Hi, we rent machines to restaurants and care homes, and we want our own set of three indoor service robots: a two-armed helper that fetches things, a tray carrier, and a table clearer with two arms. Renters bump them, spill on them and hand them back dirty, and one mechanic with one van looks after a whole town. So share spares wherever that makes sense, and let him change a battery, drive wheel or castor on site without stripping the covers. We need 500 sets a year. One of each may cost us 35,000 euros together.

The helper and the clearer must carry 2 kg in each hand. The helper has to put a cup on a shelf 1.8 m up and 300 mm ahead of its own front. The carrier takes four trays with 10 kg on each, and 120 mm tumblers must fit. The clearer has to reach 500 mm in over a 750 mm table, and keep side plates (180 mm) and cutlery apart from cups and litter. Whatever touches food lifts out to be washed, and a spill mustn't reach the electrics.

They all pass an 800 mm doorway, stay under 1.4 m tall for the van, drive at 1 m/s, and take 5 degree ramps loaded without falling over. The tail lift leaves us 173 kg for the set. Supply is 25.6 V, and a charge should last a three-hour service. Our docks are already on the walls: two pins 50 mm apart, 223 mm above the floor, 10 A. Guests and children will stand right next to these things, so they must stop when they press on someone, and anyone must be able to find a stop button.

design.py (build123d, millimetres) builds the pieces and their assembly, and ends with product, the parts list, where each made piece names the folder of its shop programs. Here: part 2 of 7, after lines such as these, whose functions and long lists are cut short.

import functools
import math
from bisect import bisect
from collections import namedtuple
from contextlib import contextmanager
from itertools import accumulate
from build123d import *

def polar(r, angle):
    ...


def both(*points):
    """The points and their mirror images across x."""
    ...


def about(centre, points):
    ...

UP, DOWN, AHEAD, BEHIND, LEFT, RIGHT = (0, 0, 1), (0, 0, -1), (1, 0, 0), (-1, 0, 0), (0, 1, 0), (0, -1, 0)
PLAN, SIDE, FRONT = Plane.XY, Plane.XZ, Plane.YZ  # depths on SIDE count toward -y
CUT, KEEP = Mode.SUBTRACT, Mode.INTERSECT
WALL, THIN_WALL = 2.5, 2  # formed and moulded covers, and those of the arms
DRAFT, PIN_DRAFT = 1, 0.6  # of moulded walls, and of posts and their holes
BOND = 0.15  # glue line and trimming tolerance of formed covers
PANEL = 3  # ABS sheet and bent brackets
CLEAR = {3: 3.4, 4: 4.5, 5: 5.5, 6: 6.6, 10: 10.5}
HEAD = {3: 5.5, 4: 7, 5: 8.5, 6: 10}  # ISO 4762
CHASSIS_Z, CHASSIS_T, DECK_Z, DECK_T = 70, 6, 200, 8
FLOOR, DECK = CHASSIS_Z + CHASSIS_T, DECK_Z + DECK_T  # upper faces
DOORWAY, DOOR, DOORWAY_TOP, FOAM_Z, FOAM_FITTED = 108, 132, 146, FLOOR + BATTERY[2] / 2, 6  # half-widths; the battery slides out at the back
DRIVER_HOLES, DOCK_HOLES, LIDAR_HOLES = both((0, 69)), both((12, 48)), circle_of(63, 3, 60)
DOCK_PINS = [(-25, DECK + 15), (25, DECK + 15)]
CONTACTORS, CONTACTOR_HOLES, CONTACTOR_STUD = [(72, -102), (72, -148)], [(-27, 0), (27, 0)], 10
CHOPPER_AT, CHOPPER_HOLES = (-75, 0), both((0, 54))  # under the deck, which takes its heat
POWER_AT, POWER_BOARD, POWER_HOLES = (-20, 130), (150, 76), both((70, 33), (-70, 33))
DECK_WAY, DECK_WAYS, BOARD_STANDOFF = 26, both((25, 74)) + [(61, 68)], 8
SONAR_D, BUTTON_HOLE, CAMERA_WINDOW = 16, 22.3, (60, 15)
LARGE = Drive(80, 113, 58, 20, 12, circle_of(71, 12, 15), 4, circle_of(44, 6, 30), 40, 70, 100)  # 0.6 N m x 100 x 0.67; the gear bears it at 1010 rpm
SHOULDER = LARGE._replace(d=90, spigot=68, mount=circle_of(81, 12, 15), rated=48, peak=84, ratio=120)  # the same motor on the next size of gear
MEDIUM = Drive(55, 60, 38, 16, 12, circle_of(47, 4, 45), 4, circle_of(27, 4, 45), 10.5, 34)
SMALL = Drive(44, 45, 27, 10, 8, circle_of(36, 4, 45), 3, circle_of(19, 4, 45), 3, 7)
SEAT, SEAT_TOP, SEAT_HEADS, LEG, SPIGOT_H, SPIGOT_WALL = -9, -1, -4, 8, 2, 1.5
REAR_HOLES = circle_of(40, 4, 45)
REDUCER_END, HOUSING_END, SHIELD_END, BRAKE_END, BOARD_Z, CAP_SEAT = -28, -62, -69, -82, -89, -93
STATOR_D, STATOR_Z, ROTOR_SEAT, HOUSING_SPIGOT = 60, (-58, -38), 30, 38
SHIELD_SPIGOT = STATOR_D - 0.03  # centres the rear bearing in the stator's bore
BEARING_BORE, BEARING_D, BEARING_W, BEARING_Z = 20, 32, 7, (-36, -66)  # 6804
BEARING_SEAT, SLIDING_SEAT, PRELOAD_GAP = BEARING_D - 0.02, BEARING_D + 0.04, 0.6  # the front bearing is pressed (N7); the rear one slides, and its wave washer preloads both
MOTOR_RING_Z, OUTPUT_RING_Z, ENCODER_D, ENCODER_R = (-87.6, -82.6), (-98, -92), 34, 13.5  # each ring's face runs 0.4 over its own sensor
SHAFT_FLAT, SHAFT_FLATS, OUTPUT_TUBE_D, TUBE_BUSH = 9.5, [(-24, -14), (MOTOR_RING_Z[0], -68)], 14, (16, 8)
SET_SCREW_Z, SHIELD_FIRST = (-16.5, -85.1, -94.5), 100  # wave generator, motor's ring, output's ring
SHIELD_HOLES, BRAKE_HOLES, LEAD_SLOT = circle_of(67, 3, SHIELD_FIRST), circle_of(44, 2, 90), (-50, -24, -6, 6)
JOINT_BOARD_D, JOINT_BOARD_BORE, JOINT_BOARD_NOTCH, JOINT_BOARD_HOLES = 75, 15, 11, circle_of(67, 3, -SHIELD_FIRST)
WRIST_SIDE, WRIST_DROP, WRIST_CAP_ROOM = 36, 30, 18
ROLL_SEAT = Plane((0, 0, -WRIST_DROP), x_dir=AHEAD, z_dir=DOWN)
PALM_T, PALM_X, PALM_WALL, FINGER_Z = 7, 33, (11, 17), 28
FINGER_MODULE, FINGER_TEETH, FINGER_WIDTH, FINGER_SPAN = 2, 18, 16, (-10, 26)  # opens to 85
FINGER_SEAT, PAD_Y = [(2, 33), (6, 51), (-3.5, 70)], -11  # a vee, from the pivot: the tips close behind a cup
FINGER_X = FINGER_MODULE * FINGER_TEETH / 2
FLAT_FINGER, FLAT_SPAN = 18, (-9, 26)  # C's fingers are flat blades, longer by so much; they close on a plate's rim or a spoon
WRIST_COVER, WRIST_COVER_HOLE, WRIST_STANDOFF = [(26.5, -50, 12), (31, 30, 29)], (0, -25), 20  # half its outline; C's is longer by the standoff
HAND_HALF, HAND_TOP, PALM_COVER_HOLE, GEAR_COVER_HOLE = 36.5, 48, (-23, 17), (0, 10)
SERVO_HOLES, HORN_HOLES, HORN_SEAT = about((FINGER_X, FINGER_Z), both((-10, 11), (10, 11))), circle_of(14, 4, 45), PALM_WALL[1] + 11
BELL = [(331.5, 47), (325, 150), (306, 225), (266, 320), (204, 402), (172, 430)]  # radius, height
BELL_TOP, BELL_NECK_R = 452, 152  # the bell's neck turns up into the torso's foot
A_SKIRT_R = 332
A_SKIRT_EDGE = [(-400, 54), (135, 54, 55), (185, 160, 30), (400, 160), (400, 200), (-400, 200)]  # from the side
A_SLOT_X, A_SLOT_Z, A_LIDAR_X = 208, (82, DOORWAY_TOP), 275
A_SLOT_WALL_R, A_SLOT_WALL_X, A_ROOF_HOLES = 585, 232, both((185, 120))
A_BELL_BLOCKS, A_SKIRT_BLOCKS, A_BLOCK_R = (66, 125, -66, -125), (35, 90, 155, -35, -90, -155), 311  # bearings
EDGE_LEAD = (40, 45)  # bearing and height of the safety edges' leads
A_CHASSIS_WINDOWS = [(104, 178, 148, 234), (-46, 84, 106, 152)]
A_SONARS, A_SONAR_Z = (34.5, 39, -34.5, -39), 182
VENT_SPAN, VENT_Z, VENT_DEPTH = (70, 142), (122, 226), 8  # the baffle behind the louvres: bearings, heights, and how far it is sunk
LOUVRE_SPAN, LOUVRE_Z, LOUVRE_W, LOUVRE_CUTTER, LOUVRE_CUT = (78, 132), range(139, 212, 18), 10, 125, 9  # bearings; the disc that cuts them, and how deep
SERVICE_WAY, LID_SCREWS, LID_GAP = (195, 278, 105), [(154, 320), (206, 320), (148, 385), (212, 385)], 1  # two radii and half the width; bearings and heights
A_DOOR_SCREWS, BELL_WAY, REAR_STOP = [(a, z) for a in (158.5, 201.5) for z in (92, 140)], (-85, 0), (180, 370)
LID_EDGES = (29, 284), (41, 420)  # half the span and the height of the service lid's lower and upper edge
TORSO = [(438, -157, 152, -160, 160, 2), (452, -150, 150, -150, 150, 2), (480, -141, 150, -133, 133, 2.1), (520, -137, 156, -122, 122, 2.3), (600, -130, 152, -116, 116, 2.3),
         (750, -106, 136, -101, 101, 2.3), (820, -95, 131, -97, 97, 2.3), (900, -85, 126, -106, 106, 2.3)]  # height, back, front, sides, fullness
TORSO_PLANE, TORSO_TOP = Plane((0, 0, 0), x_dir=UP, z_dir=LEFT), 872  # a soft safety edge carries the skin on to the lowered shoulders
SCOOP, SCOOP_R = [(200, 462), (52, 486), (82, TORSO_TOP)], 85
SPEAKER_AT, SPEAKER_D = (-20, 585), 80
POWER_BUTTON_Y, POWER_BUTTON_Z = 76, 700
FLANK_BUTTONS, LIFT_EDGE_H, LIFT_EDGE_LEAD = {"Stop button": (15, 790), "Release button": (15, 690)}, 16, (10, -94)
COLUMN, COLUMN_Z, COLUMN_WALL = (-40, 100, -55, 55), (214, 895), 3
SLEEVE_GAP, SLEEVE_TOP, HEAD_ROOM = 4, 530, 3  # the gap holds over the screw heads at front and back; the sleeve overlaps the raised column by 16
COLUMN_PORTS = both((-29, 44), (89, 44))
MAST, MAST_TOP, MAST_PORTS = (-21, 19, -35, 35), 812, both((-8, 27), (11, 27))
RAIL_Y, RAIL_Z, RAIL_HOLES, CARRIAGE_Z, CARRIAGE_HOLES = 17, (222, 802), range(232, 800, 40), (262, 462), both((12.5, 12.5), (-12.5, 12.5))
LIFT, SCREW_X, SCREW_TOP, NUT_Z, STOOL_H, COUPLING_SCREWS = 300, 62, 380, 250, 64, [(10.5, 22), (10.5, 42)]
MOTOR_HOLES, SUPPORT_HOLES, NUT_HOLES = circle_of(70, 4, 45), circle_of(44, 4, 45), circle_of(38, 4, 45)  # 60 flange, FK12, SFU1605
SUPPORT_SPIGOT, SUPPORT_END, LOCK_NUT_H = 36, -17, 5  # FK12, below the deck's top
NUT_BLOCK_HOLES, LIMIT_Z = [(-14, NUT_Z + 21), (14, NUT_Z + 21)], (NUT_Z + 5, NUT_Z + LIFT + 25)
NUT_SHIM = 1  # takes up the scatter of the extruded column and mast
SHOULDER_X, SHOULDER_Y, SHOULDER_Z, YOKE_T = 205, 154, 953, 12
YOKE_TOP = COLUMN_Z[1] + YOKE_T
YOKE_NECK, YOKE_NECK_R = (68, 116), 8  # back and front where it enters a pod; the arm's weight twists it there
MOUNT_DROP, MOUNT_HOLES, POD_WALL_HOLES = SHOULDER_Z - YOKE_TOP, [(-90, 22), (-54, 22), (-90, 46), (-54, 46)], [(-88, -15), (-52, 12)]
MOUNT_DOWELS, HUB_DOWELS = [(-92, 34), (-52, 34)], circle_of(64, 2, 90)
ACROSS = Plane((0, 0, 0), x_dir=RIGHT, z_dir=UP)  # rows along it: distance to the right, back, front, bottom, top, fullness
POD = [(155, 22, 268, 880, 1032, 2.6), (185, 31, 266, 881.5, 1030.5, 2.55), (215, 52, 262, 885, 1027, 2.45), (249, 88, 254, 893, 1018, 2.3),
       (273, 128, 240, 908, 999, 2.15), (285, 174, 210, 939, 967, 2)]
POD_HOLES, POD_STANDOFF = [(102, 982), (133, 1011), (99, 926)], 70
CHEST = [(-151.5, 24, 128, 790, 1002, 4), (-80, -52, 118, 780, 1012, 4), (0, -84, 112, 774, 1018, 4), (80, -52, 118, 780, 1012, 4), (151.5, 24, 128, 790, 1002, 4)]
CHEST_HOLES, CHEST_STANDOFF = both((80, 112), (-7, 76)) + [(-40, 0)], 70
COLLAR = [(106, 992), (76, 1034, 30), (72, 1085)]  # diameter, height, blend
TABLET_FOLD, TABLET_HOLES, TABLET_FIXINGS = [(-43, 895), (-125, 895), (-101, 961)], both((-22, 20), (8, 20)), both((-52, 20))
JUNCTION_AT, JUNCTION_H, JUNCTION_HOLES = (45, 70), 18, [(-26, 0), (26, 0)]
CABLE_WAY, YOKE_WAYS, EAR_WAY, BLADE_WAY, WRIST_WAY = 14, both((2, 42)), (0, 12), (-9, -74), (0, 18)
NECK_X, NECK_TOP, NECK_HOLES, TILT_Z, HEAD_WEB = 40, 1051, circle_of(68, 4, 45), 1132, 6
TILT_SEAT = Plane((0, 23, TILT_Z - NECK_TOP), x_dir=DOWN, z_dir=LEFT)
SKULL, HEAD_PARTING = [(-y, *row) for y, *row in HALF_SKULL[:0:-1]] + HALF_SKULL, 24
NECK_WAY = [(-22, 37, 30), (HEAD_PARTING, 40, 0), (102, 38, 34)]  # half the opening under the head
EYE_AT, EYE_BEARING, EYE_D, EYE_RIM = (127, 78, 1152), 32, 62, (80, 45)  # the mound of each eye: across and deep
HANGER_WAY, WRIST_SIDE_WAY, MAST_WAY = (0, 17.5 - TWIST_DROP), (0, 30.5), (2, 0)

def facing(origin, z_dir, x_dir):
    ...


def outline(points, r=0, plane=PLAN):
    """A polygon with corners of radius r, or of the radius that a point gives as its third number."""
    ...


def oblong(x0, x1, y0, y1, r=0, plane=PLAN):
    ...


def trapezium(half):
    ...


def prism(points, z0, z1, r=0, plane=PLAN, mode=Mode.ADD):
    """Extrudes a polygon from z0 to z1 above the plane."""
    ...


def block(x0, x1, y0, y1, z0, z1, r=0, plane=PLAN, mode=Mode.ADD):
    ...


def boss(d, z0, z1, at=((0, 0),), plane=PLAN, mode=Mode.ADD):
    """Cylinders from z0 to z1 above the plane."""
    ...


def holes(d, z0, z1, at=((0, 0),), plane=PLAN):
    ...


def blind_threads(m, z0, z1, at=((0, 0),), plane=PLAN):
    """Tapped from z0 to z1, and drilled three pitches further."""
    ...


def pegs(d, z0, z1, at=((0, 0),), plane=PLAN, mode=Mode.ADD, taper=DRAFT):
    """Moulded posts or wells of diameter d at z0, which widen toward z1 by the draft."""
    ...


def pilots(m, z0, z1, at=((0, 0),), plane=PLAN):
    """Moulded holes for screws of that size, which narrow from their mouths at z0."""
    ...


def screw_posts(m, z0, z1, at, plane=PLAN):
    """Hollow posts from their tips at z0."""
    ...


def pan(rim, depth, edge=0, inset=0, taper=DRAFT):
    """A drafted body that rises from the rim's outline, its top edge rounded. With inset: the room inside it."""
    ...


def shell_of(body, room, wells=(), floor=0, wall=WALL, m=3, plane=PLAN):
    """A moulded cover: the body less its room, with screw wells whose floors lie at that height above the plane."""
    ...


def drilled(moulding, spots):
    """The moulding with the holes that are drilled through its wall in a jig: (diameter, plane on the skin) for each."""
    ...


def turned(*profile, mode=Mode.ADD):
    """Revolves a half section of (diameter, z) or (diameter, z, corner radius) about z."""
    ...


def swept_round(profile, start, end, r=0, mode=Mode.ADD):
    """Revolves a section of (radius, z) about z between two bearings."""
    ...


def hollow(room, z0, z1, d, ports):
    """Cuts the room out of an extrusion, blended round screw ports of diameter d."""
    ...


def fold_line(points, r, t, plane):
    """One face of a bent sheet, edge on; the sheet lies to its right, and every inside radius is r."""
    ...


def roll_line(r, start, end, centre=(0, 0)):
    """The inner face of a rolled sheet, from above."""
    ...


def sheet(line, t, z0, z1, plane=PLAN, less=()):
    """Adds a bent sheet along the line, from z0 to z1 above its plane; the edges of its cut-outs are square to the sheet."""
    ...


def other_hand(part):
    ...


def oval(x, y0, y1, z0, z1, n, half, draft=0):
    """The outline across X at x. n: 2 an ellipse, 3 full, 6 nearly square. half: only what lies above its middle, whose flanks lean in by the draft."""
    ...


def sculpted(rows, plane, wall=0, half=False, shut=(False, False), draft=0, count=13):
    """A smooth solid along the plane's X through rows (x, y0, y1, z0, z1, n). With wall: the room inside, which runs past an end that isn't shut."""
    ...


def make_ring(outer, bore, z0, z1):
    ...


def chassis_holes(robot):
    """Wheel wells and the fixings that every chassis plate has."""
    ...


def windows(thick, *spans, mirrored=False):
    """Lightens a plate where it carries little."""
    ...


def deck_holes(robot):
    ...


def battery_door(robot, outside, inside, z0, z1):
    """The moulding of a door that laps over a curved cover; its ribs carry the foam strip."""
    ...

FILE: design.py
def make_contactor():
    with BuildPart() as p:
        block(-33, 33, -9, 9, 0, 4, 4)
        boss(40, 0, 38)
        boss(8, 38, 42, both((0, CONTACTOR_STUD)))
        holes(CLEAR[4], 0, 4, CONTACTOR_HOLES)
    return p.part


def make_brake_chopper():
    with BuildPart() as p:
        block(-10, 10, -60, 60, 0, 4, 3)
        block(-20, 20, -47, 47, 0, 30, 2)
        holes(CLEAR[4], 0, 4, CHOPPER_HOLES)
    return p.part


def make_power_board():
    with BuildPart() as p:
        block(-POWER_BOARD[0] / 2, POWER_BOARD[0] / 2, -POWER_BOARD[1] / 2, POWER_BOARD[1] / 2, 0, 1.6)
        holes(3.2, 0, 1.6, POWER_HOLES)
    return p.part


def make_lidar():
    with BuildPart() as p:
        turned((0, 0), (70, 0), (70, 4), (54, 4), (54, 24), (50, 26), (48, 52), (42, 55), (0, 55))
        holes(CLEAR[3], 0, 4, LIDAR_HOLES)
    return p.part


def make_sonar():
    """Its thin flange is bonded to the cover."""
    with BuildPart() as p:
        turned((0, -12), (SONAR_D - 0.1, -12), (SONAR_D - 0.1, 0), (SONAR_D + 3, 0), (SONAR_D + 3, 0.5), (SONAR_D - 2, 1.5), (0, 1.5))
    return p.part


def camera_window(plane, z0, z1, play=0, mode=CUT):
    w, h = CAMERA_WINDOW[0] / 2 - play, CAMERA_WINDOW[1] / 2 - play
    block(-w, w, -h, h, z0, z1, 6 - play, plane, mode)


def make_depth_camera():
    with BuildPart() as p:
        block(-38, 38, -11, 11, -14, 0, 3)
        camera_window(PLAN, 0, 3.5, 0.3, Mode.ADD)
    return p.part


def make_button(d, high):
    with BuildPart() as p:
        turned((0, -30), (19, -30), (19, -14), (22, -14), (22, 0), (27, 0), (27, high - 10), (d, high - 10), (d, high, 6), (0, high))
    return p.part


# ---- The large joint


def drive_seat(drive, plane):
    """The holes of a plate that carries a drive: an H7 bore for its spigot, and the bolt circle."""
    holes(drive.spigot, SEAT, SEAT_TOP, plane=plane)
    holes(CLEAR[3], SEAT, SEAT_TOP, drive.mount, plane)
    holes(6, SEAT_HEADS, SEAT_TOP, drive.mount, plane)


def output_seat(drive, plane, thick=LEG, sunk=0):
    """The holes of a plate on a drive's output: an H7 pilot bore and the bolt circle."""
    holes(drive.pilot, 0, thick, plane=plane)
    holes(CLEAR[drive.thread], 0, thick, drive.output, plane)
    if sunk:
        holes(HEAD[drive.thread] + 0.5, thick - sunk, thick, drive.output, plane)


def cable_groove(z0, z1):
    block((JOINT_BOARD_D - JOINT_BOARD_NOTCH) / 2, 50, -3.5, 3.5, z0, z1, 3.4, mode=CUT)


def output_boss(drive):
    return drive.spigot - 2 * SPIGOT_WALL


def spigot(drive):
    """The half section of the collar that centres a drive in its plate."""
    top = SEAT + SPIGOT_H
    return (drive.spigot - 0.04, SEAT), (drive.spigot - 0.04, top - 0.5), (drive.spigot - 1, top), (output_boss(drive) + 0.1, top)


def make_reducer_ring(drive):
    """Flexspline and the crossed-roller bearing's outer ring."""
    bore = output_boss(drive) + 0.1
    with BuildPart() as p:
        turned((HOUSING_SPIGOT, REDUCER_END), (drive.d, REDUCER_END), (drive.d, SEAT), *spigot(drive), (bore, -11.9), (bore + 5, -11.9), (bore + 5, -25.6), (HOUSING_SPIGOT, -25.6))
        holes(CLEAR[3], REDUCER_END, SEAT, drive.mount)
    return p.part


def make_reducer_output(drive):
    """Circular spline and the bearing's inner ring."""
    d = output_boss(drive)
    with BuildPart() as p:
        turned((OUTPUT_TUBE_D, 0), (16.2, 0), (16.2, 2), (drive.pilot - 1, 2), (drive.pilot - 0.03, 1.5), (drive.pilot - 0.03, 0), (d, 0), (d, -12), (d + 5, -12),
               (d + 5, -25.5), (d - 10, -25.5), (d - 10, -13), (OUTPUT_TUBE_D, -13))
        holes(4, -10, 0, drive.output)
    return p.part


def d_bore(z0, z1):
    """The flat in a hub's bore, which the rotor shaft drives."""
    block(SHAFT_FLAT + 0.03, BEARING_BORE / 2 + 0.5, -4, 4, z0, z1)


def set_screw_seat(z):
    """Looks out from the axis, through the flat."""
    return facing((0, 0, z), AHEAD, UP)


def make_wave_generator(drive):
    """Its sleeve stops on the front bearing."""
    (low, top), d, stop = SHAFT_FLATS[0], output_boss(drive) - 10.1, BEARING_Z[0] + BEARING_W
    with BuildPart() as p:
        turned((BEARING_BORE + 0.02, stop), (23, stop), (23, -24.5), (d, -24.5), (d, top - 5), (28, top - 5), (28, top), (BEARING_BORE + 0.02, top))
        d_bore(low + 0.5, top)
        holes(3, 0, 14, plane=set_screw_seat(SET_SCREW_Z[0]))
    return p.part


def make_joint_housing(drive):
    top, flange = REDUCER_END + 1.5, [(drive.d, REDUCER_END - 12), (LARGE.d, REDUCER_END - 17)] * (drive.d > LARGE.d)
    with BuildPart() as p:
        turned((28, top), (HOUSING_SPIGOT - 1, top), (HOUSING_SPIGOT - 0.03, top - 0.5), (HOUSING_SPIGOT - 0.03, REDUCER_END), (drive.d - 1, REDUCER_END),
               (drive.d, REDUCER_END - 0.5), *flange, (LARGE.d, HOUSING_END + 0.5), (LARGE.d - 1, HOUSING_END), (STATOR_D + 1, HOUSING_END), (STATOR_D, HOUSING_END + 0.5),
               (STATOR_D, STATOR_Z[1]), (56, STATOR_Z[1]), (56, BEARING_Z[0]), (BEARING_D + 1, BEARING_Z[0]), (BEARING_SEAT, BEARING_Z[0] + 0.5),
               (BEARING_SEAT, BEARING_Z[0] + BEARING_W), (28, BEARING_Z[0] + BEARING_W))
        blind_threads(3, REDUCER_END, REDUCER_END - 8, drive.mount)
        blind_threads(3, HOUSING_END, HOUSING_END + 7, SHIELD_HOLES)
        cable_groove(HOUSING_END, REDUCER_END)
    return p.part


def make_end_shield():
    top, seat = BEARING_Z[1] + BEARING_W, BEARING_Z[1] - PRELOAD_GAP
    with BuildPart() as p:
        turned((27, SHIELD_END), (75, SHIELD_END), (75, HOUSING_END), (SHIELD_SPIGOT, HOUSING_END), (SHIELD_SPIGOT, top - 0.5), (STATOR_D - 1, top),
               (BEARING_D + 1, top), (SLIDING_SEAT, top - 0.5), (SLIDING_SEAT, seat), (27, seat))
        holes(CLEAR[3], SHIELD_END, top, SHIELD_HOLES)
        block(*LEAD_SLOT, SHIELD_END, top, 3.4, mode=CUT)  # open, and in line with the motor's plug
        holes(3, SHIELD_END, top, BRAKE_HOLES)
        cable_groove(SHIELD_END, HOUSING_END)
    return p.part


def make_rotor_shaft():
    journal, end, front, rear = BEARING_BORE + 0.01, BEARING_BORE - 0.03, BEARING_Z[0], BEARING_Z[1] + BEARING_W  # k5, f7
    nose, tail, (seat, deep) = SHAFT_FLATS[0][1], SHAFT_FLATS[1][0], TUBE_BUSH
    with BuildPart() as p:
        turned((15, nose), (end - 1.4, nose), (end, nose - 0.7), (end, -27.5), (journal, -28), (journal, front), (23, front), (23, -38), (33, -38), (33, -40),
               (ROTOR_SEAT, -40), (ROTOR_SEAT, -55.5), (ROTOR_SEAT - 1, -56), (23, -56), (23, rear), (journal, rear), (journal, -66.5), (end, -67),
               (end, tail + 0.7), (end - 1.4, tail), (seat + 0.6, tail), (seat, tail + 0.3), (seat, tail + deep), (15, tail + deep))
        for z0, z1 in SHAFT_FLATS:
            block(SHAFT_FLAT, 12, -6, 6, z0, z1, mode=CUT)
    return p.part


def make_output_tube():
    """Brings the output's angle to the board, and guards the cable from the rotor; an XT30 plug passes its bore."""
    seat, run, end = OUTPUT_TUBE_D + 0.04, OUTPUT_TUBE_D - 0.04, OUTPUT_RING_Z[0] + 1
    with BuildPart() as p:
        turned((LARGE.bore, 2), (16, 2), (16, 0), (seat, 0), (seat, -13), (run, -14), (run, end + 0.4), (run - 0.8, end), (LARGE.bore, end))
    return p.part


def make_motor_encoder_ring():
    with BuildPart() as p:
        add(make_ring(ENCODER_D, BEARING_BORE, *MOTOR_RING_Z))
        holes(3, 0, ENCODER_D, plane=set_screw_seat(SET_SCREW_Z[1]))
    return p.part


def make_output_encoder_ring():
    """Its lip stops on the tube's end."""
    with BuildPart() as p:
        add(make_ring(ENCODER_D, LARGE.bore, *OUTPUT_RING_Z))
        holes(OUTPUT_TUBE_D, OUTPUT_RING_Z[0] + 1, OUTPUT_RING_Z[1])
        holes(3, 0, ENCODER_D, plane=set_screw_seat(SET_SCREW_Z[2]))
    return p.part


def make_brake_body():
    with BuildPart() as p:
        turned((25, SHIELD_END), (50, SHIELD_END), (50, BRAKE_END), (25, BRAKE_END), (25, -74.1), (39, -74.1), (39, -70.9), (25, -70.9))
        holes(CLEAR[3], BRAKE_END, SHIELD_END, BRAKE_HOLES)
    return p.part


def make_brake_disc():
    """Its hub is shut in between the rear bearing and the motor's encoder ring."""
    bore, top, low = BEARING_BORE + 0.02, BEARING_Z[1], MOTOR_RING_Z[1]
    with BuildPart() as p:
        turned((bore, top), (23, top), (23, -71), (38, -71), (38, -74), (24, -74), (24, low), (bore, low))
        d_bore(low, SHAFT_FLATS[1][1] - 0.5)
    return p.part


def make_joint_board():
    with BuildPart() as p:
        boss(JOINT_BOARD_D, 0, 1.6)
        holes(JOINT_BOARD_BORE, 0, 1.6)
        holes(3.2, 0, 1.6, JOINT_BOARD_HOLES)
        holes(JOINT_BOARD_NOTCH, 0, 1.6, [(JOINT_BOARD_D / 2, 0)])  # the cable passes to the plugs under the cap
    return p.part


def make_joint_cap():
    rim, end, board, wall, draft = HOUSING_END - 0.3, -LARGE.length, BOARD_Z - 1.6, 1.8, 1.2
    with BuildPart() as room:
        turned((0, rim), (0, end + 0.6 + wall), (LARGE.d - draft - 2 * wall, end + 0.6 + wall, 6 - wall), (LARGE.d - 2 * wall, rim))
        with BuildSketch(PLAN.offset(end)):  # screw posts
            with PolarLocations(JOINT_BOARD_D / 2 + 1, 3, SHIELD_FIRST):
                SlotOverall(20, 10)
        extrude(amount=board - end, taper=0.7, mode=CUT)
        fillet([e for e in room.edges(Select.NEW) if e.bounding_box().size.Z > 0.1 or e.center().Z < CAP_SEAT], wall / 2)
    with BuildPart() as p:
        turned((0, rim), (LARGE.d, rim), (LARGE.d - draft, end + 0.6, 6), (54, end + 0.6), (52, end), (0, end))
        add(room.part, mode=CUT)
        holes(CLEAR[3], end, board, SHIELD_HOLES)
        with Locations(*[(x, y, (end + CAP_SEAT) / 2) for x, y in SHIELD_HOLES]):
            Cone(3.2, 3, CAP_SEAT - end, mode=CUT)
    return p.part


# ---- Bought actuators


def make_actuator_case(drive):
    bore = output_boss(drive) + 0.1
    with BuildPart() as p:
        turned((drive.bore, -drive.length), (drive.d - 3, -drive.length), (drive.d, 1.5 - drive.length), (drive.d, SEAT), *spigot(drive),
               (bore, -16.9), (bore + 4, -16.9), (bore + 4, -21.1), (drive.bore, -21.1))
        holes(3, SEAT - 7, SEAT, drive.mount)
        if drive is MEDIUM:
            holes(3, -drive.length, 7 - drive.length, REAR_HOLES)
    return p.part


def make_actuator_output(drive):
    d = output_boss(drive)
    with BuildPart() as p:
        turned((drive.bore, 2), (drive.pilot - 1, 2), (drive.pilot - 0.03, 1.5), (drive.pilot - 0.03, 0), (d, 0), (d, -17), (d + 4, -17), (d + 4, -21), (drive.bore, -21))
        holes(drive.thread, -10, 0, drive.output)
    return p.part


# ---- The hand of A and C


def make_wrist_knuckle():
    r, low = SMALL.d / 2 + 1, -WRIST_DROP - SEAT_TOP
    with BuildPart() as p:
        prism([(-r, low), (r, low), (r, r, r - 1), (-r, r, r - 1)], -WRIST_SIDE, LEG - WRIST_SIDE, plane=SIDE)
        prism([(-r, WRIST_SIDE), (-r, -r, 18), (r, -r, 18), (r, WRIST_SIDE)], low, low + LEG)
        blind_threads(3, r, r - 7, [WRIST_COVER_HOLE], SIDE)
        output_seat(MEDIUM, facing((0, WRIST_SIDE, 0), RIGHT, UP), sunk=3)
        drive_seat(SMALL, ROLL_SEAT)
    return p.part


def make_palm():
    with BuildPart() as p:
        prism([(-PALM_X, -PALM_WALL[1]), (PALM_X, -PALM_WALL[1]), (PALM_X, 22, 14), (-PALM_X, 22, 14)], 0, PALM_T)
        prism([(-PALM_X, 0), (PALM_X, 0), (PALM_X, FINGER_Z + 16, 5), (-PALM_X, FINGER_Z + 16, 5)], *PALM_WALL, plane=SIDE)
        holes(SMALL.pilot, 0, PALM_T)
        holes(CLEAR[3], 0, PALM_T, SMALL.output)
        holes(6, PALM_T - 3, PALM_T, SMALL.output)
        holes(21, *PALM_WALL, [(FINGER_X, FINGER_Z)], SIDE)
        holes(5, *PALM_WALL, [(-FINGER_X, FINGER_Z)], SIDE)
        holes(CLEAR[3], *PALM_WALL, SERVO_HOLES, SIDE)
        holes(3, *PALM_WALL, [PALM_COVER_HOLE, GEAR_COVER_HOLE], SIDE)
        holes(6, PALM_WALL[1] - 3, PALM_WALL[1], SERVO_HOLES, SIDE)
    return p.part


def make_wrist_cover(longer=0):
    """A drum over the roll actuator, open toward the palm."""
    rim, low = 1 - WRIST_SIDE, -WRIST_DROP - SEAT_TOP
    end = SMALL.d / 2 + 1 + longer + THIN_WALL
    with BuildPart() as p:
        add(shell_of(*[SIDE.offset(rim) * pan(outline(trapezium(WRIST_COVER)), end - rim, 10, inset) for inset in (0, THIN_WALL)]))
        prism([(-rim, low - 0.6), (-end, low + 0.4), (-end, -60), (-rim, -60)], -40, 40, plane=FRONT, mode=CUT)
        holes(CLEAR[3], end - THIN_WALL, end, [WRIST_COVER_HOLE], SIDE)
    return p.part


def make_dark_wrist_cover():
    return make_wrist_cover(WRIST_STANDOFF)


def make_palm_cover():
    """Closes over the grip servo."""
    rim, (x, z) = facing((0, 2 * BOND - PALM_WALL[1], 0), LEFT, BEHIND), PALM_COVER_HOLE
    half = [(HAND_HALF, -20, 9), (HAND_HALF, HAND_TOP, 9)]
    with BuildPart() as p:
        add(shell_of(*[rim * pan(outline(trapezium(half)), 52, 7, inset) for inset in (0, THIN_WALL)], [(-x, z)], -rim.origin.Y - PALM_WALL[0], plane=rim))
        prism([(-20, 0), (40, 1), (40, -30), (-20, -30)], -40, 40, plane=FRONT, mode=CUT)
    return p.part


def make_gear_cover():
    """Guards the fingers' sectors; the fingers swing out under its lip."""
    rim, lip = SIDE.offset(PALM_WALL[1]), -PALM_WALL[1] - FINGER_WIDTH - 0.2
    with BuildPart() as p:
        add(shell_of(*[rim * pan(oblong(-HAND_HALF, HAND_HALF, 0, HAND_TOP, 16), 19, 5, inset) for inset in (0, THIN_WALL)], [GEAR_COVER_HOLE], plane=rim))
        prism([(0, FINGER_Z - 8), (lip, FINGER_Z - 4, 3), (lip, 60), (0, 60)], -40, 40, plane=FRONT, mode=CUT)
        holes(11, 0, 20, [(-FINGER_X, FINGER_Z)], rim)  # the idle finger's bolt
    return p.part


def make_grip_servo_case():
    with BuildPart() as p:
        block(-14, PALM_X, FINGER_Z - 15, FINGER_Z + 15, -29, PALM_WALL[0], 3, SIDE)
        holes(3, PALM_WALL[0] - 7, PALM_WALL[0], SERVO_HOLES, SIDE)
        holes(8.1, -2, PALM_WALL[0], [(FINGER_X, FINGER_Z)], SIDE)
        holes(14.1, -5.1, -1.9, [(FINGER_X, FINGER_Z)], SIDE)
    return p.part


def make_grip_servo_horn():
    with BuildPart() as p:
        for d, y0, y1 in ((14, -5, -2), (8, -2, PALM_WALL[0] + 1), (20, PALM_WALL[0] + 0.1, PALM_WALL[1] + 0.3)):
            boss(d, y0, y1, [(FINGER_X, FINGER_Z)], SIDE)
        holes(3, PALM_WALL[0] + 0.1, PALM_WALL[1] + 0.3, about((FINGER_X, FINGER_Z), HORN_HOLES), SIDE)
    return p.part


def tooth(bearing):
    """One involute tooth of a finger's sector, 20 degrees, thinned by 0.15."""
    base, root, tip = FINGER_X * math.cos(math.radians(20)), FINGER_X - 1.5 * FINGER_MODULE, FINGER_X + FINGER_MODULE

    def half(r):
        involute = lambda a: math.tan(a) - a
        return math.degrees((math.pi * FINGER_MODULE / 2 - 0.15) / 2 / FINGER_X + involute(math.radians(20)) - involute(math.acos(min(base / r, 1))))

    radii = [base + (tip - base) * k / 4 for k in range(5)]
    with BuildSketch(SIDE.offset(PALM_WALL[1] + 0.3)) as sketch:
        with BuildLine():
            flanks = [Spline(*[polar(r, bearing + s * half(r)) for r in radii]) for s in (1, -1)]
            Line(flanks[0] @ 1, flanks[1] @ 1)
            Polyline(flanks[0] @ 0, polar(root, bearing + half(base)), polar(root, bearing - half(base)), flanks[1] @ 0)
        make_face()
    return sketch.sketch


def finger_seat(flat):
    return [(x, z + FLAT_FINGER * flat) for x, z in FINGER_SEAT]


def finger(s, teeth, flat):
    """A finger on the side s of the palm, about its pivot; unless it is flat, its jaw reaches across the palm."""
    y0, y1, seat = PALM_WALL[1] + 0.3, PALM_WALL[1] + FINGER_WIDTH - 0.3, finger_seat(flat)
    boss(2 * FINGER_X - 2.5 * FINGER_MODULE, y0, y1, plane=SIDE)
    for k in teeth:
        extrude(tooth(90 + 90 * s + k * 360 / FINGER_TEETH), y1 - y0, dir=RIGHT)
    prism([(s * x, *rest) for x, *rest in [(0, 0), (14, 0), (16, seat[1][1] + 1, 20), (3, seat[2][1] + 2, 2), *seat[::-1], (4, 24, 8)]], y0 if flat else -11, y1, plane=SIDE)
    block(-30, 30, -20, 27, -12, y0, plane=SIDE, mode=CUT)


def make_drive_finger(flat=False):
    with BuildPart() as p:
        finger(1, range(-2, 3), flat)
        holes(CLEAR[3], 0, 40, HORN_HOLES, SIDE)
        holes(6.2, HORN_SEAT, 40, HORN_HOLES, SIDE)
    return p.part


def make_idle_finger(flat=False):
    with BuildPart() as p:
        finger(-1, [k + 0.5 for k in range(-2, 3)], flat)
        holes(6.2, 0, 40, plane=SIDE)
    return p.part


def make_finger_pad(half=19):
    with BuildPart() as p:
        block(-8, 8, -half, half, 0, 2, 2)
    return p.part


def make_dark_drive_finger():
    return make_drive_finger(True)


def make_dark_idle_finger():
    return make_idle_finger(True)


def make_dark_finger_pad():
    return make_finger_pad(7)


# ---- Robot A: base and torso


def make_a_chassis():
    with BuildPart() as p:
        boss(640, 0, CHASSIS_T)
        chassis_holes("A")
        windows(CHASSIS_T, *A_CHASSIS_WINDOWS, mirrored=True)
        block(SCREW_X - 34, SCREW_X + 34, -34, 34, 0, CHASSIS_T, 6, mode=CUT)  # the lift motor dips through
        holes(3, 0, CHASSIS_T, about((A_LIDAR_X, 0), LIDAR_HOLES) + A_ROOF_HOLES)
        holes(CLEAR[4], 0, CHASSIS_T, [polar(A_BLOCK_R, a) for a in A_BELL_BLOCKS])
        holes(4, 0, CHASSIS_T, [polar(A_BLOCK_R, a) for a in A_SKIRT_BLOCKS])
    return p.part


def make_a_deck():
    with BuildPart() as p:
        prism([(140, -180, 60), (140, 180, 60), (-150, 180, 60), (-294, 60, 10), (-294, -60, 10), (-150, -180, 60)], 0, DECK_T)
        deck_holes("A")
        holes(CLEAR[6], 0, DECK_T, MAST_PORTS)
        holes(DECK_WAY, 0, DECK_T, [MAST_WAY])
        holes(SUPPORT_SPIGOT + 0.3, 0, DECK_T, [(SCREW_X, 0)])
        holes(4, 0, DECK_T, about((SCREW_X, 0), SUPPORT_HOLES))
        holes(5, 0, DECK_T, about((SCREW_X, 0), MOTOR_HOLES))
    return p.part

@functools.cache
def bell_curve():
    return Edge.make_spline([Vector(r, 0, z) for r, z in BELL], [Vector(-0.04, 0, 1), Vector(-0.8, 0, 0.6)])


def on_bell(bearing, z):
    """The plane that touches the bell at that bearing and height."""
    spot = Vector(bell_curve().intersect(PLAN.offset(z)).vertex())
    way = bell_curve().tangent_at(spot)
    return Plane(Rot(0, 0, bearing) * facing(spot, (way.Z, 0, -way.X), LEFT).location)


def bell_section(inset):
    """Half the bell's section, that far inside its skin."""
    curve = bell_curve()
    spots = [(curve @ (k / 12), curve % (k / 12)) for k in range(13)]
    points = [(p.X - inset * t.Z, p.Z + inset * t.X * (k > 0)) for k, (p, t) in enumerate(spots)]
    with BuildSketch(SIDE) as sketch:
        with BuildLine():
            flank = Spline(*points, tangents=[(t.X, t.Z) for _, t in (spots[0], spots[-1])])
            crown = TangentArc(flank @ 1, (BELL_NECK_R - 0.72 * inset, BELL_TOP - inset), tangent=flank % 1)
            Polyline(crown @ 1, (0, BELL_TOP - inset), (0, BELL[0][1]), flank @ 0)
        make_face()
        fillet(vertices().sort_by_distance(crown @ 1)[0], max(3.5 - inset, 1))
    return sketch.sketch


@functools.cache
def bell_body(inset):
    with BuildPart() as p:
        revolve(bell_section(inset), Axis.Z)
    return p.part


def bell_holes():
    """Diameter and place of each drilled hole: sonars, the dock's pins, the nuts of lid and door, and the torso's leads."""
    return ([(SONAR_D, on_bell(a, A_SONAR_Z)) for a in A_SONARS] + [(20, on_bell(a, DOCK_PINS[0][1])) for a in (175.3, 184.7)]
            + [(8, on_bell(*at)) for at in LID_SCREWS + A_DOOR_SCREWS] + [(24, Plane((*BELL_WAY, BELL_TOP)))])


def louvre_track(z):
    """The radius on which the disc runs that cuts the air slot at that height."""
    return on_bell(0, z).origin.X - LOUVRE_CUT + LOUVRE_CUTTER / 2


def louvre(z):
    start, end = LOUVRE_SPAN
    with BuildSketch(PLAN.offset(z)) as sketch:
        SlotArc(roll_line(louvre_track(z), start, end), LOUVRE_CUTTER)
        mirror(about=SIDE)
    return sketch.sketch


def column_way(play=SLEEVE_GAP + 2.3, z=0, heads=HEAD_ROOM):
    """The outline of the column and its screw heads, with play: the opening that it and its sleeve run through."""
    return oblong(COLUMN[0] - play - heads, COLUMN[1] + play + heads, COLUMN[2] - play, COLUMN[3] + play, 20 + play, PLAN.offset(z))


def make_column_sleeve():
    """Keeps fingers from the column's lower edge and from the ball screw."""
    foot = BELL_TOP - WALL - PANEL
    with BuildPart() as p:
        extrude(column_way(SLEEVE_GAP + 2.2, foot), SLEEVE_TOP - foot, dir=UP, taper=0.6)
        extrude(column_way(SLEEVE_GAP + 12, foot), PANEL, dir=UP, taper=DRAFT)
        extrude(column_way(SLEEVE_GAP + 0.2, foot), SLEEVE_TOP - foot, dir=UP, taper=0.6, mode=CUT)
        chamfer(p.faces().sort_by(Axis.Z)[0].inner_wires()[0].edges(), 2)  # lead-in
    return p.part


def service_way():
    """The opening in the bell's back, from above; its lid laps over it."""
    inner, outer, half = SERVICE_WAY
    with BuildSketch() as sketch:
        Circle(outer)
        Circle(inner, mode=CUT)
        add(oblong(-400, 0, -half, half), mode=KEEP)
        fillet(vertices(), 35)
    return sketch.sketch


def bell_notch():
    """For the lidar's slot, and for the battery."""
    return oblong(A_SLOT_X - 8, 400, -300, 300) + oblong(-400, -280, -DOORWAY, DOORWAY)


def make_bell():
    with BuildPart() as p:
        add(bell_body(0))
        add(bell_body(WALL), mode=CUT)
        extrude(column_way(), BELL_TOP + 1, mode=CUT)
        extrude(bell_notch(), A_SLOT_Z[1], mode=CUT)
        extrude(service_way(), BELL_TOP, mode=CUT)
        for z in LOUVRE_Z:
            extrude(louvre(z), LOUVRE_W / 2, both=True, mode=CUT)
        for d, plane in bell_holes():
            holes(d, -8, 2, plane=plane)
    return p.part


def service_lid_moulding():
    """Drawn about the seat of its stop button."""
    local = rear_stop_seat().to_local_coords
    low, high = ([tuple(local(on_bell(180 + s * half, z).origin))[:2] for s in (-1, 0, 1)] for half, z in LID_EDGES)
    with BuildPart() as p:
        add(local(bell_body(-LID_GAP - WALL)))
        add(local(bell_body(-LID_GAP)), mode=CUT)
        with BuildSketch():
            with BuildLine():
                ThreePointArc(*low)
                ThreePointArc(*high)
                Line(low[0], high[0])
                Line(low[2], high[2])
            make_face()
            fillet(vertices(), 18)
        extrude(amount=100, both=True, mode=KEEP)
        turned((0, -4), (44, -4), (40, 0), (0, 0))
        turned((0, -8), (38, -8), (34, -PANEL), (0, -PANEL), mode=CUT)
        holes(BUTTON_HOLE, -8, 0)
    return p.part


def service_lid_holes():
    return [(CLEAR[4], Plane(rear_stop_seat().location.inverse() * on_bell(*at).offset(LID_GAP + WALL).location)) for at in LID_SCREWS]


def make_service_lid():
    """Opens on the computer, the fuses and the plugs."""
    return drilled(service_lid_moulding(), service_lid_holes())


def rear_stop_seat():
    return on_bell(*REAR_STOP).offset(6)


def a_door_moulding():
    return battery_door("A", bell_body(-LID_GAP - WALL), bell_body(-LID_GAP), 56, 164)


def a_door_holes():
    return [(CLEAR[4], on_bell(*at).offset(LID_GAP + WALL)) for at in A_DOOR_SCREWS]


def make_a_battery_door():
    return drilled(a_door_moulding(), a_door_holes())


def make_well_nut():
    with BuildPart() as p:
        turned((4, -13), (8.04, -13), (8.04, 0), (11, 0), (11, LID_GAP), (4.4, LID_GAP), (4.4, -6), (4, -6))
    return p.part


def cover_block(r, cover):
    """A cored block that is bonded into a cover, and takes a screw through the chassis at the radius r."""
    def body(inset):
        with BuildPart() as b:
            add(Pos(0, 0, FLOOR) * pan(oblong(r - 10, r + 40, -15, 15, 4), 25, 3, inset))
            add(cover(WALL + inset).rotate(Axis.Z, 180), mode=KEEP)
            fillet([e for e in b.faces().sort_by(Axis.X)[-1].edges() if e.center().Z > FLOOR + 1], 2.8 - inset)
        return b.part

    with BuildPart() as p:
        add(shell_of(body(0), body(THIN_WALL)))
        pegs(8.4, FLOOR, FLOOR + 24, [(r, 0)])
        pilots(4.2, FLOOR, FLOOR + 22, [(r, 0)])
    return p.part


def make_bell_block():
    return cover_block(A_BLOCK_R, bell_body)


def make_vent():
    """The baffle that shows in the louvres; the air passes over and under it, between the ribs by which it is bonded."""
    half = polar(305, (VENT_SPAN[1] - VENT_SPAN[0]) / 2)[1]
    face, back, wall = (bell_body(inset).rotate(Axis.Z, 180) for inset in (VENT_DEPTH, VENT_DEPTH + THIN_WALL, WALL + BOND))
    with BuildPart() as p:
        for y in (-150, -50, 50, 150):
            root = math.sqrt(295 ** 2 - y ** 2)
            add(FRONT.offset(root) * pan(oblong(y - 1.4, y + 1.4, VENT_Z[0] + 3, VENT_Z[1] - 3), 40, taper=0.6))
        add(wall, mode=KEEP)
        add(face)
        fillet(p.edges(Select.NEW), THIN_WALL / 2)
        add(back, mode=CUT)
        block(-half, half, *VENT_Z, 200, 400, 10, FRONT, KEEP)
    return p.part


def lead_way(bearing):
    return boss(6, 300, 350, [(0, EDGE_LEAD[1])], FRONT.rotated((0, 0, bearing)), Mode.PRIVATE)


def a_skirt_line():
    return roll_line(A_SKIRT_R, -179.95, 179.95)


def make_a_skirt():
    with BuildPart() as p:
        above = prism(A_SKIRT_EDGE, -400, 400, plane=SIDE, mode=Mode.PRIVATE)
        slot = block(A_SLOT_X, 420, *A_SLOT_Z, -400, 400, 26, SIDE, Mode.PRIVATE)
        sheet(a_skirt_line(), PANEL, 18, 170, less=[above, slot, lead_way(-EDGE_LEAD[0]), lead_way(180 + EDGE_LEAD[0])])
    return p.part


def wall_block(r0, r1, half):
    """The plan of a block that reaches from the radius r0 to a round wall."""
    with BuildSketch() as sketch:
        add(oblong(r0, r1 + 10, -half, half))
        with Locations(Rot(0, 0, 180)):
            Circle(r1, mode=KEEP)
        fillet(vertices(), 5)
    return sketch.sketch


def make_a_skirt_block():
    """Cored from below; its foot is bonded into the skirt, under the bell's rim."""
    low, foot = 22, 22
    with BuildPart() as p:
        for inset, mode in ((0, Mode.ADD), (WALL, CUT)):
            with Locations((0, 0, low)):
                add(pan(wall_block(A_BLOCK_R - 13, A_SKIRT_R, 17), foot, WALL + 1, inset, 0.6), mode=mode)
                add(pan(oblong(A_BLOCK_R - 8, A_BLOCK_R + 8, -12, 12, 5), CHASSIS_Z - low, WALL + 1, inset, 0.6), mode=mode)
        holes(CLEAR[4], low, CHASSIS_Z, [(A_BLOCK_R, 0)])
    return p.part


def a_bumper_line():
    return roll_line(A_SKIRT_R + PANEL, -46, 46)


def make_a_bumper():
    with BuildPart() as p:
        sheet(a_bumper_line(), PANEL, 28, 66, less=[lead_way(-EDGE_LEAD[0])])
    return p.part


def safety_edge(r, z0, z1, depth):
    with BuildPart() as p:
        swept_round([(r, z0), (r + depth, z0, 7), (r + depth, z1, 7), (r, z1)], -45, 45)
    return p.part


def make_front_safety_edge():
    return safety_edge(A_SKIRT_R + 2 * PANEL, 41, 57, 16)


def make_rear_safety_edge():
    return safety_edge(A_SKIRT_R + PANEL, 34, 50, 22)


def slot_wall_line():
    return roll_line(A_SLOT_WALL_R, -26.5, 26.5, (A_SLOT_WALL_X - A_SLOT_WALL_R, 0))


def make_slot_wall():
    with BuildPart() as p:
        sheet(slot_wall_line(), PANEL, FLOOR + 0.5, A_SLOT_Z[1])
    return p.part


def make_slot_roof():
    with BuildPart() as p:
        boss(640, 0, PANEL)
        block(165, 400, -300, 300, 0, PANEL, mode=KEEP)
        holes(CLEAR[3], 0, PANEL, A_ROOF_HOLES)
        holes(12, 0, PANEL, [(250, 55)])  # lidar lead
    return p.part


@functools.cache
def torso_body(inset, half=True):
    return sculpted(TORSO, TORSO_PLANE, inset, half, count=27)


def scoop():
    """What the scoop takes from the torso, from the side."""
    (x0, z0), corner, (x1, z1) = SCOOP
    beyond = x1 + (x1 - corner[0]) / 4, z1 + (z1 - corner[1]) / 4
    return outline([(x0, z0), (*corner, SCOOP_R), beyond, (x0, beyond[1])], plane=SIDE)


def speaker_hole():
    with BuildSketch(SIDE) as sketch:
        with Locations(SPEAKER_AT):
            Circle(SPEAKER_D / 2)
    return sketch.sketch


def make_torso_left():
    with BuildPart() as p:
        add(torso_body(0))
        add(torso_body(WALL), mode=CUT)
        block(-200, 200, BOND / 2, 200, BELL_TOP + BOND, TORSO_TOP - BOND, mode=KEEP)
        extrude(scoop(), 200, both=True, mode=CUT)
        extrude(speaker_hole(), 200, both=True, mode=CUT)
    return p.part


@functools.cache
def flank_seat(button):
    x, z = FLANK_BUTTONS[button]
    spot, normal = max(torso_body(0).find_intersection_points(Axis((x, 0, z), LEFT)), key=lambda hit: hit[0].Y)
    return Plane((spot.X, -spot.Y, spot.Z), z_dir=(normal.X, -normal.Y, normal.Z))


def make_torso_right():
    with BuildPart() as p:
        add(other_hand(make_torso_left()))
        for button in FLANK_BUTTONS:
            holes(BUTTON_HOLE, -8, 2, plane=flank_seat(button))
    return p.part


def liner_line():
    return fold_line(SCOOP, SCOOP_R - 2, 2, SIDE)


def on_liner(y, z):
    """The plane of the liner's upright face, at that point."""
    _, (x0, z0), (x1, z1) = SCOOP
    return facing((x0 + (x1 - x0) * (z - z0) / (z1 - z0), y, z), (z1 - z0, 0, x0 - x1), LEFT).offset(2)


def make_torso_liner():
    with BuildPart() as p:
        outside = block(-200, 300, -200, 200, 445, 890, mode=Mode.PRIVATE) - torso_body(0, False)
        sheet(liner_line(), 2, -150, 150, SIDE, [outside, extrude(column_way(), 1000, mode=Mode.PRIVATE)])
        holes(BUTTON_HOLE, -3, 1, plane=on_liner(POWER_BUTTON_Y, POWER_BUTTON_Z))
    return p.part


def make_torso_lid():
    with BuildPart() as p:
        rim = torso_body(0, False) & oblong(-200, SCOOP[2][0], -200, 200, plane=PLAN.offset(TORSO_TOP))
        extrude(rim.faces(), PANEL, dir=UP)
        extrude(column_way(heads=0), 1000, mode=CUT)
        holes(8, TORSO_TOP, TORSO_TOP + PANEL, [LIFT_EDGE_LEAD])
    return p.part


def make_lift_safety_edge():
    """Runs round the torso's top: a hand under the sinking shoulders presses it, and it gives while the lift stops."""
    level = oblong(-200, SCOOP[2][0], -200, 200, plane=PLAN.offset(TORSO_TOP + PANEL))
    with BuildPart() as p:
        for inset, mode in ((0, Mode.ADD), (14, CUT)):
            extrude((torso_body(inset, False) & level).faces(), LIFT_EDGE_H, dir=UP, mode=mode)
    return p.part


def make_speaker():
    with BuildPart() as p:
        turned((0, -34), (40, -34), (44, -24), (SPEAKER_D - 0.1, -16), (SPEAKER_D - 0.1, 0), (SPEAKER_D - 3, 1.5), (SPEAKER_D - 8, 1.5), (SPEAKER_D - 10, -1), (0, -1))
    return p.part


# ---- Robot A: lift but for the column


def make_mast():
    with BuildPart() as p:
        block(*MAST, DECK, MAST_TOP, 2)
        block(MAST[0] - 2, MAST[0], 7.55 - RAIL_Y, RAIL_Y - 7.55, DECK, MAST_TOP)  # both rails lie against this rib
        block(MAST[0] + 7, MAST[1] - 5, -21, 21, DECK, MAST_TOP, 3, mode=CUT)
        holes(5, DECK, MAST_TOP, MAST_PORTS)
        holes(6, DECK, DECK + 20, MAST_PORTS)
        holes(3, MAST[0], MAST[0] + 10, [(y, z) for y in (RAIL_Y, -RAIL_Y) for z in RAIL_HOLES[::2]], FRONT)
        holes(3, MAST[1] - 6, MAST[1], [(y, z) for y in (-8, 8) for z in LIMIT_Z], FRONT)
    return p.part


def rail_section(play):
    """MGN15, waisted for the balls."""
    half = [(0, 7.5), (-4.5, 7.5), (-6, 6), (-7.5, 7.5), (-10 - play, 7.5)]
    return [(MAST[0] + x, y + play) for x, y in half] + [(MAST[0] + x, -y - play) for x, y in half[::-1]]


def make_lift_rail():
    with BuildPart() as p:
        prism(rail_section(0), *RAIL_Z)
        holes(3.5, MAST[0] - 10, MAST[0], [(0, z) for z in RAIL_HOLES], FRONT)
        holes(6, MAST[0] - 10, MAST[0] - 5.5, [(0, z) for z in RAIL_HOLES], FRONT)
    return p.part


def make_lift_carriage():
    with BuildPart() as p:
        block(MAST[0] - 16, MAST[0] - 4, -16, 16, -29.5, 29.5)
        prism(rail_section(0.04), -30, 30, mode=CUT)
        holes(3, MAST[0] - 16, MAST[0] - 12, CARRIAGE_HOLES, FRONT)
    return p.part


def make_limit_switch():
    with BuildPart() as p:
        block(-13, 13, -5, 5, 0, 5, 1)
        block(-4, 4, -5, 5, 5, 17)
        holes(CLEAR[3], 0, 5, [(-8, 0), (8, 0)])
    return p.part


def make_motor_stool():
    """Centres the motor's spigot on the screw support's."""
    with BuildPart() as p:
        turned((51, 0), (81, 0), (82, 0.5), (82, STOOL_H - 0.5), (81, STOOL_H), (SUPPORT_SPIGOT + 1, STOOL_H), (SUPPORT_SPIGOT, STOOL_H - 0.5),
               (SUPPORT_SPIGOT, STOOL_H - 10), (50, STOOL_H - 10), (50, 0.5))
        holes(CLEAR[5], 0, STOOL_H, MOTOR_HOLES)
        holes(10, 15, 45, COUPLING_SCREWS[1:], SIDE)  # key hole for the coupling
    return p.part


def make_lift_motor():
    with BuildPart() as p:
        block(-30, 30, -30, 30, -115, 0, 4)
        boss(49.97, 0, 3)
        holes(CLEAR[5], -8, 0, MOTOR_HOLES)
        holes(14, -115, -8, MOTOR_HOLES)
        holes(14.1, -20, 3)
        holes(30.2, -70.1, -19.9)
    return p.part


def make_lift_motor_shaft():
    with BuildPart() as p:
        turned((0, -70), (30, -70), (30, -20), (14, -20), (14, 29), (13, 30), (0, 30))
    return p.part


def make_lift_coupling():
    with BuildPart() as p:
        turned((14, 14), (30, 14), (30, 49), (10, 49), (10, 32), (14, 32))
        block(0, 15, -0.75, 0.75, 14, 49, mode=CUT)
        for d, y0, y1 in ((3, -15, 0), (CLEAR[3], 0, 4), (6, 4, 15)):
            holes(d, y0, y1, COUPLING_SCREWS, SIDE)
    return p.part


def make_screw_support():
    with BuildPart() as p:
        turned((12.05, SUPPORT_END), (SUPPORT_SPIGOT - 0.02, SUPPORT_END), (SUPPORT_SPIGOT - 0.02, 0), (54, 0), (54, 10), (19, 10), (19, 12.5), (12.05, 12.5))
        block(-22, 22, -22, 22, -22, 13, mode=KEEP)
        holes(CLEAR[4], 0, 10, SUPPORT_HOLES)
    return p.part


def make_ball_screw():
    with BuildPart() as p:
        turned((0, -38), (9, -38), (10, -37), (10, -22.5), (12, -22), (12, 12.55), (16, 12.55), (16, SCREW_TOP), (0, SCREW_TOP))
        holes(6, SCREW_TOP - 12, SCREW_TOP)
    return p.part


def make_ball_nut():
    with BuildPart() as p:
        turned((16.05, -10), (48, -10), (48, 0), (27.97, 0), (27.97, 32), (16.05, 32))
        holes(CLEAR[5], -10, 0, NUT_HOLES)
    return p.part


def make_nut_block():
    front = COLUMN[1] - COLUMN_WALL - NUT_SHIM
    with BuildPart() as p:
        block(SCREW_X - 25, front, -25, 25, NUT_Z, NUT_Z + 30, 4)
        holes(28.1, NUT_Z, NUT_Z + 30, [(SCREW_X, 0)])
        blind_threads(5, NUT_Z, NUT_Z + 12, about((SCREW_X, 0), NUT_HOLES))
        blind_threads(5, front, front - 11, NUT_BLOCK_HOLES, FRONT)
    return p.part


def make_nut_shim():
    """Chosen from 0.2 to 2 thick to fill the gap once the column hangs on its carriages, so that the nut runs free of side load."""
    with BuildPart() as p:
        block(-21, 21, NUT_Z, NUT_Z + 30, 0, NUT_SHIM, 2)
        holes(CLEAR[6], 0, NUT_SHIM, NUT_BLOCK_HOLES)
    return p.part


def make_column():
    x0, x1, y0, y1 = COLUMN
    with BuildPart() as p:
        block(*COLUMN, *COLUMN_Z, 20)
        hollow(oblong(x0 + COLUMN_WALL, x1 - COLUMN_WALL, y0 + COLUMN_WALL, y1 - COLUMN_WALL, 20 - COLUMN_WALL), *COLUMN_Z, 12, COLUMN_PORTS)
        holes(5, *COLUMN_Z, COLUMN_PORTS)
        holes(6, COLUMN_Z[1] - 18, COLUMN_Z[1], COLUMN_PORTS)
        holes(CLEAR[3], x0, x0 + COLUMN_WALL, [spot for y in (RAIL_Y, -RAIL_Y) for z in CARRIAGE_Z for spot in about((y, z), CARRIAGE_HOLES)], FRONT)
        holes(CLEAR[6], x1 - COLUMN_WALL, x1, NUT_BLOCK_HOLES, FRONT)  # oversize: the nut finds its own line
    return p.part


# ---- Robot A: shoulders and head


def make_yoke_plate():
    half = [(104, 55, 30), (YOKE_NECK[1], 158, YOKE_NECK_R), (162, 158, 3), (162, 210, 6), (104, 210, 6), (YOKE_NECK[0], 158, 20), (-32, 68, 20), (-66, 26, 10)]
    with BuildPart() as p:
        prism(half + [(x, -y, r) for x, y, r in half[::-1]], 0, YOKE_T)
        holes(CLEAR[6], 0, YOKE_T, COLUMN_PORTS)
        holes(6, 0, YOKE_T, both(*about((SHOULDER_X, SHOULDER_Y), MOUNT_HOLES)))
        holes(5, 0, YOKE_T, both(*about((SHOULDER_X, SHOULDER_Y), MOUNT_DOWELS)))
        holes(4, 0, YOKE_T, about((NECK_X, 0), NECK_HOLES) + TABLET_FIXINGS + both(*about(JUNCTION_AT, JUNCTION_HOLES)))
        holes(3, 0, YOKE_T, CHEST_HOLES)
        holes(30, 0, YOKE_T, [(NECK_X, 0)])  # cable ways
        holes(CABLE_WAY, 0, YOKE_T, YOKE_WAYS)
    return p.part


def make_junction_box():
    with BuildPart() as p:
        block(-31, 31, -6, 6, 0, 4, 3)
        block(-20, 20, -15, 15, 0, JUNCTION_H, 2)
        holes(CLEAR[4], 0, 4, JUNCTION_HOLES)
    return p.part


def make_shoulder_mount_left():
    """Carries a large joint above a level plate, in A and in C."""
    with BuildPart() as p:
        prism([(-100, -MOUNT_DROP), (46, -MOUNT_DROP, 46), (46, 46, 46), (-30, 46, 46), (-100, -8, 10)], SEAT, SEAT_TOP, plane=SIDE)
        block(-100, -44, -SEAT_TOP, 55, -MOUNT_DROP, 10 - MOUNT_DROP)
        drive_seat(SHOULDER, facing((0, 0, 0), RIGHT, BEHIND))
        holes(5, -MOUNT_DROP, 10 - MOUNT_DROP, MOUNT_DOWELS)
        holes(CLEAR[6], -MOUNT_DROP, 10 - MOUNT_DROP, MOUNT_HOLES)
        holes(4, SEAT, SEAT_TOP, POD_WALL_HOLES, SIDE)
    return p.part


def make_shoulder_mount_right():
    return other_hand(make_shoulder_mount_left())


def make_pod_wall():
    with BuildPart() as p:
        extrude(Face(ACROSS * oval(-PANEL / 2, *POD[0][1:], False)), PANEL, dir=RIGHT)
        holes(78, -PANEL, PANEL, [(SHOULDER_X, SHOULDER_Z)], SIDE)
        block(YOKE_NECK[0] - 13, YOKE_NECK[1] + 5, 870, YOKE_TOP + 1, -PANEL, PANEL, 1, SIDE, CUT)
        holes(20, -PANEL, PANEL, [(85, SHOULDER_Z)], SIDE)  # cable way
        holes(CLEAR[4], -PANEL, PANEL, about((SHOULDER_X, SHOULDER_Z), POD_WALL_HOLES), SIDE)
        holes(CLEAR[3], -PANEL, PANEL, POD_HOLES, SIDE)
    return p.part


@functools.cache
def pod_moulding():
    with BuildPart() as room:
        add(sculpted(POD, ACROSS, WALL, shut=(False, True)))
        add(screw_posts(3, POD[0][0] + POD_STANDOFF, POD[-2][0], POD_HOLES, SIDE), mode=CUT)
    return shell_of(sculpted(POD, ACROSS), room.part)


def make_pod_right():
    with BuildPart() as p:
        add(pod_moulding())
        blind_threads(3, POD[0][0] + POD_STANDOFF, POD[0][0] + POD_STANDOFF + 8, POD_HOLES, SIDE)
    return p.part


def make_pod_left():
    return other_hand(make_pod_right())


def make_shoulder_ring():
    with BuildPart() as p:
        turned((116, 0), (126, 0), (119, 19, 4), (79, 19), (79, 16.5), (113, 16.5))
    return p.part


def chest_body(inset):
    """The chest with the collar that rises into the head."""
    with BuildPart() as collar:
        turned((0, COLLAR[0][1]), *[(d - 2 * inset, *rest) for d, *rest in COLLAR], (0, COLLAR[-1][1]))
    with BuildPart() as p:
        add(sculpted(CHEST, ACROSS, inset, half=True, draft=2 * DRAFT))
        add(Pos(NECK_X, 0) * Rot(0, 0, 90) * collar.part)
    return p.part


def make_chest_cover():
    return shell_of(chest_body(0), chest_body(WALL), CHEST_HOLES, YOKE_TOP + CHEST_STANDOFF)


def tablet_line():
    return fold_line(TABLET_FOLD[::-1], PANEL, PANEL, SIDE)


def tablet_seat():
    _, (x0, z0), (x1, z1) = TABLET_FOLD
    return facing((x0 + 0.65 * (x1 - x0), 0, z0 + 0.65 * (z1 - z0)), (z0 - z1, 0, x1 - x0), (x1 - x0, 0, z1 - z0)).offset(PANEL)


def make_tablet_bracket():
    with BuildPart() as p:
        sheet(tablet_line(), PANEL, -38, 38, SIDE)
        holes(CLEAR[4], -PANEL, 0, TABLET_HOLES, tablet_seat())
        holes(CLEAR[4], COLUMN_Z[1] - PANEL, COLUMN_Z[1], TABLET_FIXINGS)
    return p.part


def make_tablet():
    with BuildPart() as p:
        block(-92, 62, -92, 92, 0, 12, 8)
        block(-82, 52, -82, 82, 11.5, 12, mode=CUT)
        holes(4, 0, 7, TABLET_HOLES)
    return p.part


def make_neck_post():
    foot = YOKE_TOP - NECK_TOP
    with BuildPart() as p:
        turned((47, foot), (78, foot), (78, foot + 6), (56, foot + 6), (56, SEAT_TOP - 1), (54, SEAT_TOP), (SMALL.spigot, SEAT_TOP), (SMALL.spigot, SEAT), (46, SEAT),
               (46, foot + 0.5))
        drive_seat(SMALL, PLAN)
        holes(CLEAR[4], foot, foot + 6, NECK_HOLES)
    return p.part


def make_neck_bracket():
    r, (_, y, z) = SMALL.d / 2 + 1, TILT_SEAT.origin
    with BuildPart() as p:
        prism([(-r, 0), (r, 0), (r, z + r, r - 1), (-r, z + r, r - 1)], -y - SEAT_TOP, -y - SEAT, plane=SIDE)
        prism([(-r, y + SEAT_TOP), (-r, -16, 15), (r, -16, 15), (r, y + SEAT_TOP)], 0, 6)
        output_seat(SMALL, PLAN, 6)
        drive_seat(SMALL, TILT_SEAT)
    return p.part


def eye_seat(s):
    return facing((EYE_AT[0], s * EYE_AT[1], EYE_AT[2]), (*polar(1, s * EYE_BEARING), 0), UP)


def eye_mound(s, inset):
    """The raised rim that an eye lies on; it runs straight back into the face."""
    (d, deep), seat = EYE_RIM, eye_seat(s).offset(-inset)
    with BuildPart() as p:
        for back, r in ((0, d / 2), (deep, d / 2 + 4)):
            with BuildSketch(Plane(Pos(-back, 0, 0) * seat.location)):
                Circle(r - inset)
        loft()
        fillet(p.faces().sort_by(Axis.X)[-1].edges(), 6 - inset)
    return p.part


def skull_half(s, inset):
    """The face (s = 1) or the back of the head."""
    depths = [abs(row[1 + (s > 0)] - HEAD_PARTING) for row in SKULL]
    rows = [(y, z0, z1, -deep, deep, n) for (y, _, _, z0, z1, n), deep in zip(SKULL, depths)]
    with BuildPart() as p:
        add(sculpted(rows, facing((HEAD_PARTING, 0, 0), (s, 0, 0), (0, s, 0)), inset, half=True, draft=DRAFT))
        for side in (1, -1) * (s > 0):
            add(eye_mound(side, inset))
    return p.part


def neck_way():
    prism(NECK_WAY + [(x, -y, r) for x, y, r in NECK_WAY[::-1]], NECK_TOP, 1110, mode=CUT)
